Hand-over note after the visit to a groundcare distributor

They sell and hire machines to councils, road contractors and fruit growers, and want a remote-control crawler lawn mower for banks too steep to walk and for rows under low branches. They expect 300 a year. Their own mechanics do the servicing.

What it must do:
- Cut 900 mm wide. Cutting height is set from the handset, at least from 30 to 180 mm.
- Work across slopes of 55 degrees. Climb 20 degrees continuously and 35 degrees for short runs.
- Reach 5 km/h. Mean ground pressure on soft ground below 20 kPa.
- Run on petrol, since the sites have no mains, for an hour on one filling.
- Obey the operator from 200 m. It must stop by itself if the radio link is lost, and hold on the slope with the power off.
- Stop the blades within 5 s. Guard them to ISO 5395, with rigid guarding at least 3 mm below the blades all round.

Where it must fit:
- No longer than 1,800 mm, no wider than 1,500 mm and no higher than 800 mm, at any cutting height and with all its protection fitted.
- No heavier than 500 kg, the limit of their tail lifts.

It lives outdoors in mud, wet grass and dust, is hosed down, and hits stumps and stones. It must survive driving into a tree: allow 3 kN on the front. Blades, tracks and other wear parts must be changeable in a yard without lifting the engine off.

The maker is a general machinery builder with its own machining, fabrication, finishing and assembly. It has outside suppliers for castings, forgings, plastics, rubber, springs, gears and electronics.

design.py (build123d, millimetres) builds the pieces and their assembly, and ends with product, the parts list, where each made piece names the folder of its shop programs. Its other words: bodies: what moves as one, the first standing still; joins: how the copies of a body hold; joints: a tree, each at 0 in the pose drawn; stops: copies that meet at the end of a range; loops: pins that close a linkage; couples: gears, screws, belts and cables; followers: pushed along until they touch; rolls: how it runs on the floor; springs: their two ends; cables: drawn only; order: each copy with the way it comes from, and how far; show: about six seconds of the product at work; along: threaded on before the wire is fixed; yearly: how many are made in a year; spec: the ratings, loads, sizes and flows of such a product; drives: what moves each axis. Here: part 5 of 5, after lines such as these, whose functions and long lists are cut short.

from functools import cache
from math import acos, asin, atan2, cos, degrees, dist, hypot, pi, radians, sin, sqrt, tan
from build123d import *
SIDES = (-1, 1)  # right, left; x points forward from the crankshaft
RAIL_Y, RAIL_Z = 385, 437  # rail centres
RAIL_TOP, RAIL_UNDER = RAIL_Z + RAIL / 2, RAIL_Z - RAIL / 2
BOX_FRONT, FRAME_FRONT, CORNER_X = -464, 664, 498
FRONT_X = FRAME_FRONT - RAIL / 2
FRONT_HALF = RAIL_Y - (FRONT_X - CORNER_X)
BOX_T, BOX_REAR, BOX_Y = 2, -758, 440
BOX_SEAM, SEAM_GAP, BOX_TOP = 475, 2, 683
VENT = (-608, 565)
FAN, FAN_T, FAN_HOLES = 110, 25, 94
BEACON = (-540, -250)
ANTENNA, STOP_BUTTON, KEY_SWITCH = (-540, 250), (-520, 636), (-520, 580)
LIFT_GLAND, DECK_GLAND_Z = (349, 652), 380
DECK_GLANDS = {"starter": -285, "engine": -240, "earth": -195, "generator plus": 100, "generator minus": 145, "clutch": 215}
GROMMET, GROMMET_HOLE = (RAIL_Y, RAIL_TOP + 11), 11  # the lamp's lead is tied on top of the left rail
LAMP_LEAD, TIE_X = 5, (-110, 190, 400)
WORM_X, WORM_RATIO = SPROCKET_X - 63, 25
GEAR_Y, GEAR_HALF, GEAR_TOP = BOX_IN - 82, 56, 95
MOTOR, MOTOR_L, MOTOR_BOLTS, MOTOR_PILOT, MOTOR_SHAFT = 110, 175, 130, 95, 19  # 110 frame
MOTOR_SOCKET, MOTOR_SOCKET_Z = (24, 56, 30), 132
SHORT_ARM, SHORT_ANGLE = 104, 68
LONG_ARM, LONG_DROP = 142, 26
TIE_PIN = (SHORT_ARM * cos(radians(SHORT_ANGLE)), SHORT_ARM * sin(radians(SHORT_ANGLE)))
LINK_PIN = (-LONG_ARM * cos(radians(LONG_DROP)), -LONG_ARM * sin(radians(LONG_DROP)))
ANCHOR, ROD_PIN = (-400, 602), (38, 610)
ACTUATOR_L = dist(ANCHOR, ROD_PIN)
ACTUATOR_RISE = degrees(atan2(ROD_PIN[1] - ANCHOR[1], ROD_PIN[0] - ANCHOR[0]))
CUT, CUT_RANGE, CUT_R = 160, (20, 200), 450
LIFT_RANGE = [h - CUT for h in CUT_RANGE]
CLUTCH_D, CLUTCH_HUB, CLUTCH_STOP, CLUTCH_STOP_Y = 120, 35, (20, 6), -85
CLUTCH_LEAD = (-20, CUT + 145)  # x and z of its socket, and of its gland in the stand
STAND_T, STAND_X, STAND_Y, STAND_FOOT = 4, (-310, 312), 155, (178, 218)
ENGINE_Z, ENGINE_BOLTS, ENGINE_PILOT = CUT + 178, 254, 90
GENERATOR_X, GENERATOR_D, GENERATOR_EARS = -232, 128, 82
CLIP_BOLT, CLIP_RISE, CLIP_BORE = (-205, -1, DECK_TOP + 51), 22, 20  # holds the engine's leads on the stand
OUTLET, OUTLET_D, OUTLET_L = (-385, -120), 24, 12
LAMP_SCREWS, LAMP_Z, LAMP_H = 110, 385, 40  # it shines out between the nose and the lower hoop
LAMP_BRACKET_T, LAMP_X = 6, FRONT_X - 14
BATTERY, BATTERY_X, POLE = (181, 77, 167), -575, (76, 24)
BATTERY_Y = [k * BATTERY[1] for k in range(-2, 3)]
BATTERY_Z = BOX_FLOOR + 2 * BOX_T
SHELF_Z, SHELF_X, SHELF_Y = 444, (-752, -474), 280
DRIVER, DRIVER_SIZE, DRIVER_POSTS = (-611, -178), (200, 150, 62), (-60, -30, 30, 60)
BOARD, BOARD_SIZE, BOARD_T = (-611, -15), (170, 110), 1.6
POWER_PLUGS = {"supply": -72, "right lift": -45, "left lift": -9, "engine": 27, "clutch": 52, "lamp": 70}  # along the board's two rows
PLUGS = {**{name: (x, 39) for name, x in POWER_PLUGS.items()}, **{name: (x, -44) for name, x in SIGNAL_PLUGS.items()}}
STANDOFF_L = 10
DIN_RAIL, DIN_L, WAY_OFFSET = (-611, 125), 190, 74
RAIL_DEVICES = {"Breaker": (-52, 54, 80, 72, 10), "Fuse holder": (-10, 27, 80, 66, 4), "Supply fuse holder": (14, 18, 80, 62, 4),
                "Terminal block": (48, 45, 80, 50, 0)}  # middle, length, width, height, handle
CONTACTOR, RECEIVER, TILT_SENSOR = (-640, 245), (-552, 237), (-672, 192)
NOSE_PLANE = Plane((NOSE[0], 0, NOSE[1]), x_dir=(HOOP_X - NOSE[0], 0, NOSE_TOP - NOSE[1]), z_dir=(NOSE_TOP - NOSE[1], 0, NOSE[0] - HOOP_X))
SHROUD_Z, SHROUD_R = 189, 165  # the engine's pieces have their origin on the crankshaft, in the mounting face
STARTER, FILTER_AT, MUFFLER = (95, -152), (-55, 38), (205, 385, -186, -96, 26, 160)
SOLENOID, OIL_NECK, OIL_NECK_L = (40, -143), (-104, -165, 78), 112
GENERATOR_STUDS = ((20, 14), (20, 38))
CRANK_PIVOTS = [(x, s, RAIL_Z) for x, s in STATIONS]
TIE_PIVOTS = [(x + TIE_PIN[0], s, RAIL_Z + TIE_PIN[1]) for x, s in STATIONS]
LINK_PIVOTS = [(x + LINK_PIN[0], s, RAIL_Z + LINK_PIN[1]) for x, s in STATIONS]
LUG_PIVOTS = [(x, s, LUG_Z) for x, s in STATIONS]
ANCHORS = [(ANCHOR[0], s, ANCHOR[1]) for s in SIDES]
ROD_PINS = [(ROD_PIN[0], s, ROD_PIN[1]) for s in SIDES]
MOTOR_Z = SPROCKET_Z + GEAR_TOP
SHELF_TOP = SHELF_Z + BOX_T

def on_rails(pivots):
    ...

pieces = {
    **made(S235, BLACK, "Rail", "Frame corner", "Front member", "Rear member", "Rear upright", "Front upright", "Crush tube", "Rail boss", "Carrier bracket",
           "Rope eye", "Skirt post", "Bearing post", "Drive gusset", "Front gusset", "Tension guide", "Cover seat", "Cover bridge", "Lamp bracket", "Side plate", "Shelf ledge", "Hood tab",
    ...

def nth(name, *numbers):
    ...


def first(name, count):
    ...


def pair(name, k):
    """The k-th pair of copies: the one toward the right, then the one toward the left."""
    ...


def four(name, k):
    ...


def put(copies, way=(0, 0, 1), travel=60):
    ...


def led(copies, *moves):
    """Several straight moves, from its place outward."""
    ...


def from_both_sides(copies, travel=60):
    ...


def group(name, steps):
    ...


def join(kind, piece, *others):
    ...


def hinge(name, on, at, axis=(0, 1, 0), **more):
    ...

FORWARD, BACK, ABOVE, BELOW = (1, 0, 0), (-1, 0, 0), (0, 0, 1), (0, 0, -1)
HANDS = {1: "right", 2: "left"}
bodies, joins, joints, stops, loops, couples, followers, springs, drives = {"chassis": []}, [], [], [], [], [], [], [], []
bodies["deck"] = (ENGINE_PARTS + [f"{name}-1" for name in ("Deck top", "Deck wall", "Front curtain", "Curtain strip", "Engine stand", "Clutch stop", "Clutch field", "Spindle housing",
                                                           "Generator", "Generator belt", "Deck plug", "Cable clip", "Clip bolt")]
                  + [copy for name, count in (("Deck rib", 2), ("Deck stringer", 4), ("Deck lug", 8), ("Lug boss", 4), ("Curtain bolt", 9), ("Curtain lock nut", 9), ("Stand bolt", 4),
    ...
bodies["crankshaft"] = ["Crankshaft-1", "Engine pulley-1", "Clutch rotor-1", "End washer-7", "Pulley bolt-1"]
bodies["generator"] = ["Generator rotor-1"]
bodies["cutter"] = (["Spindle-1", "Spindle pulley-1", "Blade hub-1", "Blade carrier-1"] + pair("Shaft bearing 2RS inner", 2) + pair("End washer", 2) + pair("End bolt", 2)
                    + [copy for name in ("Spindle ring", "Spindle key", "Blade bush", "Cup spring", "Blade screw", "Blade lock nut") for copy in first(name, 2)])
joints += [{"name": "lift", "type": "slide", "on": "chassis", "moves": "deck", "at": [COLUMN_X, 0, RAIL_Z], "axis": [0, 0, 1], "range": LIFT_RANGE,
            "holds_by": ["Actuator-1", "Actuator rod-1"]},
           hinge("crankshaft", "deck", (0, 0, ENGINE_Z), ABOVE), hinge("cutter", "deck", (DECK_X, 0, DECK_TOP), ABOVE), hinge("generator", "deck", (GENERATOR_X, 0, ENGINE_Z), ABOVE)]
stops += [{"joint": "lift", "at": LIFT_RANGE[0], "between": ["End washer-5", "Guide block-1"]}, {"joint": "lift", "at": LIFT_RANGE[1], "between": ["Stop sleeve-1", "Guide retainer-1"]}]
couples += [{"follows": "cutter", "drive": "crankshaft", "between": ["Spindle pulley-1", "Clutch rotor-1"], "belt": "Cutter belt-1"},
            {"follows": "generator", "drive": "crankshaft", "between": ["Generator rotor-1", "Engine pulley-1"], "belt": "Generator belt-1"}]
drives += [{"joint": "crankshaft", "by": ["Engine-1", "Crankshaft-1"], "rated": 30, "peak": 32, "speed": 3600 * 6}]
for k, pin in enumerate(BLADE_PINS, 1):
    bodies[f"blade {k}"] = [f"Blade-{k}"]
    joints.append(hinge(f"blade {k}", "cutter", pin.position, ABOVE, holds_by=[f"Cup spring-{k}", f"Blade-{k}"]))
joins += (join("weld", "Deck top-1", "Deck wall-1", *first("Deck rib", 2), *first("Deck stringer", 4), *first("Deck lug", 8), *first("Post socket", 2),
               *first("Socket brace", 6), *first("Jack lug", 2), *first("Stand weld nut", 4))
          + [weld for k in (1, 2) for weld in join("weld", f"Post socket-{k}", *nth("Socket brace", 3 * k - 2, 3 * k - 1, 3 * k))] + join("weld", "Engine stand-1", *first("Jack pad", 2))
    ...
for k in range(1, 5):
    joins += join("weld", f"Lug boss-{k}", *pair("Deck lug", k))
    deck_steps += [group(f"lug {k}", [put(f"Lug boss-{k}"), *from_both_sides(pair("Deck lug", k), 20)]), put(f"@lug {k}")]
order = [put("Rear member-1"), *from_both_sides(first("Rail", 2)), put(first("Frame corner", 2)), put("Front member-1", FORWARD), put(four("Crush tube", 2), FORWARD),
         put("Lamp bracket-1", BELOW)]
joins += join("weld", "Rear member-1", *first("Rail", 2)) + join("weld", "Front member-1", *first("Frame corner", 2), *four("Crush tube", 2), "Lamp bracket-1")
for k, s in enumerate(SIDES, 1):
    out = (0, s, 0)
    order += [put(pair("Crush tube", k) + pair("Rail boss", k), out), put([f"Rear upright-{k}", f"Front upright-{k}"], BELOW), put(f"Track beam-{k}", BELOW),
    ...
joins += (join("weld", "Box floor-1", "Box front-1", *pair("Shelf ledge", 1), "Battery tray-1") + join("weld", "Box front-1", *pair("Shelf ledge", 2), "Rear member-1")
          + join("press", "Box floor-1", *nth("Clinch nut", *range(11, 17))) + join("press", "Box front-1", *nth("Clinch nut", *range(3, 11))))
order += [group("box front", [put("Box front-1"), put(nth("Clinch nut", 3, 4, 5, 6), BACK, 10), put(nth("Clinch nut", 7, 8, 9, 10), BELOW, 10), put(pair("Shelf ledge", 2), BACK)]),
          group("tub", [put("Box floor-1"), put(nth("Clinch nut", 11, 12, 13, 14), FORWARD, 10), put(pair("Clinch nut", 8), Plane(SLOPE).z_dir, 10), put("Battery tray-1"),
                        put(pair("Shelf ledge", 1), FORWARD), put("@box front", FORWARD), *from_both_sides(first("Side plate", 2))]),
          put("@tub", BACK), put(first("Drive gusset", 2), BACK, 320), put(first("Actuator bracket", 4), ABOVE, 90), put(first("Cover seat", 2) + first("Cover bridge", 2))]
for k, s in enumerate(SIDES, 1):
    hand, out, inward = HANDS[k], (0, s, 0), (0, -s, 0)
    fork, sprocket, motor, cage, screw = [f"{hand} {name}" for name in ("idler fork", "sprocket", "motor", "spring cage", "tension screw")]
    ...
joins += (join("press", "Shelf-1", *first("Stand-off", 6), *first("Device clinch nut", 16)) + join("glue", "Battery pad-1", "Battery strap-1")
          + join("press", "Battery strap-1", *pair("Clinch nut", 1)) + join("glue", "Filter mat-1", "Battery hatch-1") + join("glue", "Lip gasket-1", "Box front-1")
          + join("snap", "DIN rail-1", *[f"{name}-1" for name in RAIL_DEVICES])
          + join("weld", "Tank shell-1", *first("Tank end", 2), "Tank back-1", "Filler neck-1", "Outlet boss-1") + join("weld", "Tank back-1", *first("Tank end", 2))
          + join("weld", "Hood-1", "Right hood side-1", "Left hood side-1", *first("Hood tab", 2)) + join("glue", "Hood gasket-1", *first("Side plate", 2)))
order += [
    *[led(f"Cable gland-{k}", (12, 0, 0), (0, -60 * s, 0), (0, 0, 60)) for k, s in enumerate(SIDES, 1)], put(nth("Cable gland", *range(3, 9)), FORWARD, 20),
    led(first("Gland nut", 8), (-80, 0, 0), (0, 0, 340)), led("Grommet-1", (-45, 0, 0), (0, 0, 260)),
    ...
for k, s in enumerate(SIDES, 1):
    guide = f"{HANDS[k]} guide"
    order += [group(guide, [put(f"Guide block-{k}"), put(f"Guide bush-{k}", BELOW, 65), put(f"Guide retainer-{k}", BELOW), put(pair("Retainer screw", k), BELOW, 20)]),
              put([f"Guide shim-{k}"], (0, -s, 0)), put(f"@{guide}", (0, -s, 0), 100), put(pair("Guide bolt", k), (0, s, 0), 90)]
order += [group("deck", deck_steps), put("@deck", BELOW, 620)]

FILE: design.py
def rod_travel(lift):
    """How far the actuators' rods have come out when the deck has risen that far."""
    swing = radians(LONG_DROP) - asin((-LINK_PIN[1] - lift / 2) / LONG_ARM)
    x, z = [SHORT_ARM * f(radians(SHORT_ANGLE) - swing) - start for f, start in zip((cos, sin), TIE_PIN)]
    return round(dist(ANCHOR, (ROD_PIN[0] + x, ROD_PIN[1] + z)) - ACTUATOR_L, 1)


for k, s in enumerate(SIDES, 1):
    hand, out, inward = HANDS[k], (0, s, 0), (0, -s, 0)
    tie, case, rod = f"{hand} tie bar", f"{hand} actuator", f"{hand} actuator rod"
    joins += join("weld", f"Tie bar-{k}", *pair("Clevis plate", k))
    bodies[tie] = [f"Tie bar-{k}", *pair("Clevis plate", k), f"Clevis sleeve-{k}", f"Clevis bolt-{k}", f"Pivot lock nut-{18 + k}", *pair("Link sleeve", k), *pair("Link bolt", k), *pair("Pivot lock nut", 2 + k)]
    bodies[case], bodies[rod] = [f"Actuator-{k}"], [f"Actuator rod-{k}"]
    for n, end in ((2 * k - 1, "rear"), (2 * k, "front")):
        crank, link, plates = f"{hand} {end} crank", f"{hand} {end} link", pair("Crank plate", n)
        bodies[crank] = [*plates, *nth("Crank boss", n, 4 + n), *pair("Pivot bush", 4 + n), *pair("Pivot bush", 8 + n), f"Crank sleeve-{n}", f"Crank bolt-{n}", f"Pivot lock nut-{n}"]
        bodies[link] = pair("Link plate", n) + nth("Link sleeve", 4 + n, 8 + n) + nth("Link bolt", 4 + n, 8 + n) + nth("Pivot lock nut", 8 + n, 12 + n)
        joints += [hinge(crank, "chassis", on_rails(CRANK_PIVOTS)[n - 1]), hinge(link, crank, on_rails(LINK_PIVOTS)[n - 1])]
        loops.append({"between": [link, "deck"], "at": list(on_rails(LUG_PIVOTS)[n - 1]), "axis": [0, 1, 0]})
        for boss, m in ((f"Rail boss-{n}", n), (f"Crank boss-{n}", 4 + n), (f"Crank boss-{4 + n}", 8 + n), (f"Lug boss-{n}", 12 + n)):
            joins += join("press", boss, *pair("Pivot bush", m))
        order += [*from_both_sides(pair("Pivot bush", n), 20), put(f"Crank sleeve-{n}", out, 70), put(plates[2 - k], inward, 15), put(nth("Crank boss", n, 4 + n), out, 30),
                  put(plates[k - 1], out, 15), put(f"Crank bolt-{n}", out, 100), put(f"Pivot lock nut-{n}", inward, 25),
                  *from_both_sides(pair("Pivot bush", 4 + n), 15), *from_both_sides(pair("Pivot bush", 8 + n), 15), put(nth("Link sleeve", n, 4 + n, 8 + n), out, 80),
                  led(pair("Link plate", n)[2 - k], (0, -35 * s, 0), (0, 0, 400)), put(pair("Link plate", n)[k - 1], out, 15), put(nth("Link bolt", 4 + n, 8 + n), out, 105),
                  led(nth("Pivot lock nut", 8 + n, 12 + n), (0, -35 * s, 0), (0, 0, 400))]
    joints += [hinge(tie, f"{hand} rear crank", on_rails(TIE_PIVOTS)[2 * k - 2]), hinge(case, "chassis", on_rails(ANCHORS)[k - 1]),
               {"name": rod, "type": "slide", "on": case, "moves": rod, "at": list(on_rails(ROD_PINS)[k - 1]), "axis": [cos(radians(ACTUATOR_RISE)), 0, sin(radians(ACTUATOR_RISE))],
                "range": [rod_travel(lift) for lift in LIFT_RANGE]}]
    loops += [{"between": [tie, f"{hand} front crank"], "at": list(on_rails(TIE_PIVOTS)[2 * k - 1]), "axis": [0, 1, 0]},
              {"between": [rod, tie], "at": list(on_rails(ROD_PINS)[k - 1]), "axis": [0, 1, 0]}]
    # The two actuators are one axis: the board counts their encoders from the lower limit switches, holds the leading one at 0.5 ahead (0.14 degrees
    # of the 0.5 that the guides allow), and stops both if either gives no pulses. The limit switches are set 1 inside the stops.
    drives.append({"joint": rod, "by": [f"Actuator-{k}", f"Actuator rod-{k}"], "rated": 2500, "peak": 3000, "speed": 8, "brake": True})
    order += [group(case, [put([f"Actuator-{k}", f"Actuator rod-{k}"]), put([f"Anchor sleeve-{k}", f"Clevis sleeve-{k}"], out)]), led(f"@{case}", (520, 0, 0), (0, 0, 120)),
              put(f"Anchor bolt-{k}", out, 90), put(f"Pivot lock nut-{16 + k}", inward, 25),
              group(tie, [put(f"Tie bar-{k}"), put(pair("Clevis plate", k))]), led(f"@{tie}", (300, 0, 0), (0, 0, 180)), put(pair("Link bolt", k) + [f"Clevis bolt-{k}"], out, 105),
              put(pair("Pivot lock nut", 2 + k), inward, 30), led(f"Pivot lock nut-{18 + k}", (0, -21 * s, 0), (0, 0, 100)), put(f"End washer-{4 + k}"), put(f"End bolt-{4 + k}"),
              *([led("@tank", (30, 0, 0), (0, 40, 0), (0, 0, 300)), led(pair("Tank bolt", 1), (130, 0, 0), (0, 60, 0), (0, 0, 250)), put(pair("Tank bolt", 2), FORWARD, 130)] if s < 0 else []),
              put(f"{hand.capitalize()} lift cover-1", ABOVE, 130), put(pair("Cover screw", k) + [f"Cover bolt-{k}"], ABOVE, 15),
              {"put": [f"Track-{k}"], "in_place": "wound"},  # endless, and levered on over the slackened idler
              put(f"{hand.capitalize()} skirt-1", out), put(four("Skirt bolt", k), out, 20)]

# ---- Hood, lamp and bumper
joins += join("tie", "Rail-2", *first("Cable tie", 3)) + join("tie", "Front member-1", "Cable tie-4")
joins += (join("weld", "Upper hoop-1", *nth("Hoop knee", 1, 3), "Nose tube-1", *first("Nose wing", 2)) + join("weld", "Nose plate-1", "Nose tube-1", *first("Nose wing", 2))
          + [weld for k in (1, 2) for weld in join("weld", f"Bumper stay-{k}", "Lower hoop-1", "Nose tube-1", f"Bumper mount-{k}")
             + join("weld", f"Hoop knee-{2 * k}", "Lower hoop-1", f"Hoop knee-{2 * k - 1}")])
order += [
    put("Hood gasket-1", BACK, 320), put("Lip gasket-1"),
    group("hood", [put("Hood-1"), put("Right hood side-1", (0, -1, 0)), put("Left hood side-1", (0, 1, 0)), put(first("Hood tab", 2), FORWARD, 20),
                   put("Box fan-1", (0, 1, 0)), put("Box fan-2", (0, -1, 0)), put(four("Fan screw", 1), (0, -1, 0), 15), put(four("Fan screw", 2), (0, 1, 0), 15),
                   put(["Indicator lamp-1", "Antenna-1"]), put(["Emergency stop button-1", "Key switch-1"], (0, 1, 0)), put(pair("Panel nut", 1), BELOW), put(pair("Panel nut", 2), (0, -1, 0))]),
    put("@hood", ABOVE, 270), put(first("Hood screw", 4), ABOVE, 20), put(first("Hood bolt", 2), BACK, 20),
    {"put": first("Cable tie", 4), "in_place": "tied"}, put("Work lamp-1", FORWARD), put(first("Lamp bolt", 2), FORWARD, 20),
    group("bumper", [put("Lower hoop-1"), put(nth("Hoop knee", 2, 4)), put(nth("Hoop knee", 1, 3)), put(first("Bumper stay", 2)), put(first("Bumper mount", 2), BACK), put("Nose tube-1", FORWARD), put("Upper hoop-1", NOSE_PLANE.x_dir),
                     put(first("Nose wing", 2)), put("Nose plate-1", NOSE_PLANE.z_dir)]),
    put("@bumper", FORWARD, 100), put(first("Bumper bolt", 4), BACK, 90), led(first("Bumper lock nut", 4), (85, 0, 0), (0, 0, -160))]

# ---- Supplies and leads
# 48 V, 170 A peak, 25 mm2: four 12 V 20 Ah batteries in series, 200 A breaker, precharged contactor, driver, and back by the terminal block.
# 56 V, 45 A, 10 mm2: the generator, through its 50 A fuse to the battery side of the breaker, so that it never runs without the batteries; back by the terminal block.
# 12 V, 150 A for seconds, 16 mm2: starter battery, solenoid, starter, and back by the engine's earth lead. The engine's coil charges it (10 A).
# 12 V, 21 A, 4 mm2: starter battery, 25 A fuse, control board; the key switch feeds the board's logic and relay coils.
# 5 V, 0.2 A: the board's regulator, for its controller, the receiver, the tilt sensor and the actuators' encoders.
# Track motors (37 A rated, 85 A peak): the driver's two channels, each with a phase, a Hall sensor and a brake lead. The brakes grip when the driver has no power.
# Actuators (5 A each, with their own overload cut-outs): two reversing relays each on the board; one five-core lead for motor and encoder.
# Engine: relays on the board for the starter's solenoid and the ignition stop, by the engine lead. Blade clutch (4 A): its relay; without current it brakes the blades in 3 s.
# Contactor coil, work lamp (1.5 A), indicator and fans (0.5 A each, both blowing out): MOSFETs on the board. Receiver: S.BUS to the board, coax to the antenna.
# Tilt sensor: an analogue input. From 40 degrees nose up the board stops the blades and only lets the machine back down.
# Stop button: its closed contact feeds the contactor's coil and all relay coils, so that pressing it cuts the tracks, brakes tracks and blades, stops the lift and earths the ignition.
def lead(diameter, *corners, body="chassis"):
    """Points and headings along straight runs, with bends of a good three diameters between them."""
    points = [Vector(corner) for corner in corners]
    ways = [(b - a).normalized() for a, b in zip(points, points[1:])]
    run = [(points[0], ways[0])]
    for point, before, after in zip(points[1:], ways, ways[1:]):
        reach = 3.2 * diameter * tan(radians(before.get_angle(after)) / 2)
        run += [(point - before * reach, before), (point + after * reach, after)]
    run.append((points[-1], ways[-1]))
    return [[body, [round(v, 1) for v in point], [round(v, 3) for v in way]] for k, (point, way) in enumerate(run) if not k or (point - run[k - 1][0]).length > 0.5]


def cable(diameter, finish, fixed, body=None, moving=()):
    """A run on the chassis; where a run on a moving body follows, a slack loop hangs between the two."""
    return {"d": diameter, "finish": finish, "through": lead(diameter, *fixed) + (lead(diameter, *moving, body=body) if body else [])}


def plug(name, z):
    """Straight up from one of the board's plugs."""
    x, y = BOARD[0] + PLUGS[name][0], BOARD[1] + PLUGS[name][1]
    return [(x, y, SHELF_Z + STANDOFF_L + BOARD_T + (10 if name in POWER_PLUGS else 2)), (x, y, z)]


def driver_post(k, side, z):
    x, y = DRIVER[0] + DRIVER_POSTS[k], DRIVER[1] + side * (DRIVER_SIZE[1] / 2 - 12)
    return [(x, y, SHELF_TOP + DRIVER_SIZE[2] + 6), (x, y, z)]


def pole(k, side, z):
    """Up from a battery's terminal; the plus is on its right."""
    return [(POLE_X, BATTERY_Y[k] + side * POLE[1], at) for at in (POLE_Z, z)]


def motor_socket(side, offset, z):
    """Down into one of a track motor's sockets."""
    return [(WORM_X + (MOTOR + MOTOR_SOCKET[0]) / 2, side * (GEAR_Y + offset), at) for at in (z, MOTOR_Z + MOTOR_SOCKET_Z + MOTOR_SOCKET[2])]


def hood_loop(name, z, far):
    """Up from a plug and across the box: slack to lift the hood off and set it down before unplugging it."""
    return plug(name, z) + [(x, far, z) for x in (BOARD[0] + PLUGS[name][0], -510)]


def terminal(name, offset, side, z):
    """Out of the side of a device on the rail, and up or down over the shelf's cable way."""
    middle, _, width, *_ = RAIL_DEVICES[name]
    x, way = DIN_RAIL[0] + middle + offset, DIN_RAIL[1] + side * WAY_OFFSET
    return [(x, DIN_RAIL[1] + side * width / 2, SHELF_TOP + 30), (x, way, SHELF_TOP + 30), (x, way, z)]


def link_stub(name, offset):
    """Out of a device's battery side, above the leads that go down."""
    middle, _, width, *_ = RAIL_DEVICES[name]
    return [(DIN_RAIL[0] + middle + offset, DIN_RAIL[1] - width / 2 - out, SHELF_TOP + 42) for out in (0, 26)]


def contactor_post(side, z):
    return [(CONTACTOR[0] + side * 14, CONTACTOR[1], at) for at in (SHELF_TOP + 74, z)]


def gland(name, x):
    return x, DECK_GLANDS[name], DECK_GLAND_Z


def hanging_loop(name):
    return [(x, DECK_GLANDS[name], z) for x, z in ((-410, DECK_GLAND_Z), (-410, 260), (-353, 260), (-353, 300))]


def to_engine(diameter, finish, name, inside, place, *onward):
    """Out of its gland, down in a loop that pays out as the deck sinks, and through the clip on the engine's stand."""
    y, z = -STAND_Y - CLIP_BORE / 2 - 2.5 + place[0], CLIP_BOLT[2] + CLIP_RISE + place[1]
    return cable(diameter, finish, inside + hanging_loop(name), "deck", [(CLIP_BOLT[0] - 20, y, z), (onward[0], y, z), *onward[1:]])


RED, DARK, GREY = "#c0281e plastic", "black rubber", "grey plastic"
POLE_X, POLE_Z, ON_RAIL = BATTERY_X - POLE[0], BATTERY_Z + BATTERY[2] + 7.5, RAIL_TOP + LAMP_LEAD / 2
DRIVER_SIDE, STUD_Z = DRIVER[1] - DRIVER_SIZE[1] / 2, ENGINE_Z + SHROUD_Z - 78
cables = [
    # 48 V
    *[cable(10, DARK, [(POLE_X, y, POLE_Z) for y in (BATTERY_Y[k] + POLE[1] + 6, BATTERY_Y[k + 1] - POLE[1] - 6)]) for k in (1, 2, 3)],
    cable(10, RED, pole(1, -1, 375) + terminal("Breaker", -13, -1, 375)[::-1]),
    cable(10, RED, terminal("Breaker", 0, 1, 564) + contactor_post(1, 564)[::-1]),
    cable(10, RED, contactor_post(-1, 578) + driver_post(1, 1, 578)[::-1]),
    cable(10, DARK, terminal("Terminal block", 10, 1, 554) + driver_post(0, 1, 554)[::-1]),
    cable(10, DARK, pole(4, 1, 364) + terminal("Terminal block", -14, -1, 364)[::-1]),
    cable(7, RED, link_stub("Fuse holder", 0) + link_stub("Breaker", -6)[::-1]),
    *[cable(7, colour, terminal(*end, 1, DECK_GLAND_Z) + [gland(name, -520), gland(name, -385), (-385, DECK_GLANDS[name], 450)],
            "deck", [(-265, y + 40, 575), (GENERATOR_X + x, y, 530), (GENERATOR_X + x, y, ENGINE_Z + 134)])
      for colour, end, name, (x, y) in zip((RED, DARK), (("Fuse holder", 0), ("Terminal block", -12)), ("generator plus", "generator minus"), GENERATOR_STUDS)],
    # track motors: phases, Hall sensors, brakes
    cable(13, DARK, driver_post(0, -1, 570) + motor_socket(-1, 0, 570)),
    cable(13, DARK, driver_post(1, -1, 592) + motor_socket(1, 0, 592)),
    cable(5, GREY, [(-600, DRIVER_SIDE, 480), (-600, -280, 480), (-600, -280, 530)] + motor_socket(-1, -19, 530)),
    cable(5, GREY, [(-688, DRIVER_SIDE + DRIVER_SIZE[1], 482), (-688, -82, 482), (-708, -82, 532), (-708, 280, 532), (-595, 280, 532)] + motor_socket(1, -19, 532)),
    cable(4, GREY, driver_post(2, -1, 545) + [(-560, -GEAR_Y - 19, 545)] + motor_socket(-1, 19, 545)),
    cable(4, GREY, driver_post(3, -1, 568) + [(-555, GEAR_Y + 19, 568)] + motor_socket(1, 19, 568)),
    # 12 V to the engine and the board
    to_engine(8, RED, "starter", pole(0, -1, DECK_GLAND_Z) + [gland("starter", -540)], (-4.5, 3), -160, (-180, -185, 400), (-125, -208, 535),
              *[(SOLENOID[0] - 12, y, z) for y, z in ((-208, 535), (-208, STUD_Z), (SOLENOID[1] - 4, STUD_Z))]),
    {"d": 8, "finish": RED, "through": lead(8, (SOLENOID[0] + 12, SOLENOID[1], STUD_Z - 2), (STARTER[0] - 38, STARTER[1], ENGINE_Z + 105), body="deck")},
    {"d": 3, "finish": DARK, "through": lead(3, (-55, -135, 504), (-55, -135, 518), (-30, -153, 518), (SOLENOID[0] - 20, -150, 518), body="deck")},
    to_engine(8, DARK, "earth", pole(0, 1, DECK_GLAND_Z) + [gland("earth", -540)], (4.5, 3), -150, (-152, -160, 475), (-101, -103, 475)),
    *[cable(5, colour, [(x, BATTERY_Y[0] + side * POLE[1], z) for x, z in ((POLE_X + 6, POLE_Z), (POLE_X + 30, POLE_Z), (POLE_X + 30, 350))] + terminal(*end, -1, 350)[::-1])
      for colour, side, end in ((RED, -1, ("Supply fuse holder", 0)), (DARK, 1, ("Terminal block", 10)))],
    *[cable(5, colour, start + [(x + offset, y, z) for x, y, z in plug("supply", start[-1][2])[::-1]])
      for colour, start, offset in ((RED, terminal("Supply fuse holder", 0, 1, 545), -5), (DARK, [(-563, DIN_RAIL[1], z) for z in (SHELF_TOP + 50, 536)], 5))],
    to_engine(6, DARK, "engine", plug("engine", 512) + [(-564, DIN_RAIL[1] - WAY_OFFSET + 4, z) for z in (512, 405)] + [(-550, DECK_GLANDS["engine"], 402), gland("engine", -500)],
              (0, -5), -125, (-130, -170, 490), (-98, -128, 490)),
    cable(6, DARK, plug("clutch", 500) + [(-541, DIN_RAIL[1] - WAY_OFFSET, z) for z in (500, 400)] + [(-541, DECK_GLANDS["clutch"], 400), gland("clutch", -500)] + hanging_loop("clutch"),
          "deck", [(x, y, CLUTCH_LEAD[1]) for x, y in ((-200, 202), (CLUTCH_LEAD[0], 202), (CLUTCH_LEAD[0], CLUTCH_D / 2 + 16))]),
    # the board's other leads
    *[cable(6, DARK, plug(f"{hand} lift", 607) + [(x, s * LIFT_GLAND[0], LIFT_GLAND[1]) for x in (-530, -430)] + [(-410, s * LIFT_GLAND[0], 652)], f"{hand} actuator",
            [(x, s * y, z) for x, y, z in ((-310, 345, 645), (-95, 345, 648), (-95, RAIL_Y, 650), (-119, RAIL_Y, 651))]) for hand, s in zip(HANDS.values(), SIDES)],
    cable(4, GREY, plug("contactor", 528) + [(-596, 215, 534), (CONTACTOR[0] + 19, CONTACTOR[1] - 19, 492)]),
    cable(LAMP_LEAD, DARK, plug("lamp", 542) + [(-520, RAIL_Y, 542), (-520, *GROMMET), (-440, *GROMMET), (-400, RAIL_Y, ON_RAIL), (CORNER_X, RAIL_Y, ON_RAIL), (FRONT_X, FRONT_HALF, ON_RAIL),
                                                (FRONT_X, 45, ON_RAIL), (FRONT_X - 45, 0, ON_RAIL), (FRONT_X - 45, 0, 330), (LAMP_X + 13, 0, 330), (LAMP_X + 13, 0, LAMP_Z - LAMP_H / 2 - 10)]),
    cable(4, GREY, plug("driver", 532) + driver_post(2, 1, 532)[::-1]),
    cable(4, GREY, plug("receiver", 548) + [(RECEIVER[0] - 12, RECEIVER[1], z) for z in (548, SHELF_TOP + 18)]),
    cable(4, GREY, plug("tilt", 560) + [(TILT_SENSOR[0] - 10, TILT_SENSOR[1], z) for z in (560, SHELF_TOP + 14)]),
    # to the hood, each with its service loop
    cable(3, DARK, [(RECEIVER[0] + 12, RECEIVER[1], z) for z in (SHELF_TOP + 18, 652)] + [(-560, -60, 652), (-590, -60, 652), (-590, ANTENNA[1], 652), (*ANTENNA, 652), (*ANTENNA, BOX_TOP - 12)]),
    *[cable(5, GREY, hood_loop(name, height, -250) + [(x, y, z) for y in (310, BOX_Y - 40)]) for name, height, (x, z) in (("stop", 636, STOP_BUTTON), ("key", 602, KEY_SWITCH))],
    *[cable(3, GREY, hood_loop(f"{hand} fan", height, -250 * s) + [(-510, s * 300, height), (VENT[0], s * 380, height), (VENT[0], s * (BOX_Y - BOX_T - FAN_T), VENT[1] + FAN / 2 - 2)])
      for hand, s, height in zip(HANDS.values(), SIDES, (614, 620))],
    cable(3, GREY, hood_loop("indicator", 627, 150) + [(-510, BEACON[1], 627), (*BEACON, 627), (*BEACON, BOX_TOP - 30)]),
    cable(8, "black rubber", [(OUTLET[0] + 22, OUTLET[1], 431), (-328, OUTLET[1], 431), (-322, -165, 431)], "deck", [(-135, -215, 485), (-70, -202, 424), (-16, -180, 424), (-16, -136, 424), (-16, -136, 454)]),
]

product = {
    "name": "Remote-control crawler lawn mower (tracked robot), 900 mm cut",
    "yearly": 300,
    "pieces": pieces, "bodies": bodies, "joins": joins, "joints": joints, "stops": stops, "loops": loops, "couples": couples, "followers": followers, "springs": springs,
    "rolls": {"along": [1, 0, 0], "wheels": [["right sprocket", "Track-1"], ["left sprocket", "Track-2"]], "driven_by": "right sprocket"},
    "drives": drives, "cables": cables, "order": order,
    "show": [{"move": {"crankshaft": 1080, "lift": -120}, "seconds": 2}, {"move": {"crankshaft": 3240, "right sprocket": 360, "left sprocket": 360}, "seconds": 2, "steady": True},
             {"move": {"crankshaft": 4320, "right sprocket": 540, "left sprocket": 180}, "seconds": 1, "steady": True}, {"move": {"lift": LIFT_RANGE[1]}, "seconds": 1.5}],
    "spec": {"size": [1630, 1300, 720],  # 1300 over the tracks and 680 to the hood; the skirts stand outside the one, the filler cap and its vent above the other
             "grams": 420000,
             "volts": 48, "watts": 3000, "use": "vehicle, outdoor", "rpm": 3600,
             "work": [{"drive": "right actuator rod", "by": "motor", "out": "lift", "travel": CUT_RANGE[1] - CUT_RANGE[0], "newtons": 100, "rated": 2500}],  # wet clippings, on top of the deck's own weight
             "loads": [{"joint": "right sprocket", "newton_metres": 180}, {"joint": "left sprocket", "newton_metres": 180}, {"joint": "cutter", "newton_metres": 55},
                       {"on": "Nose tube-1", "newtons": 3000, "way": [-1, 0, 0]}]},
}
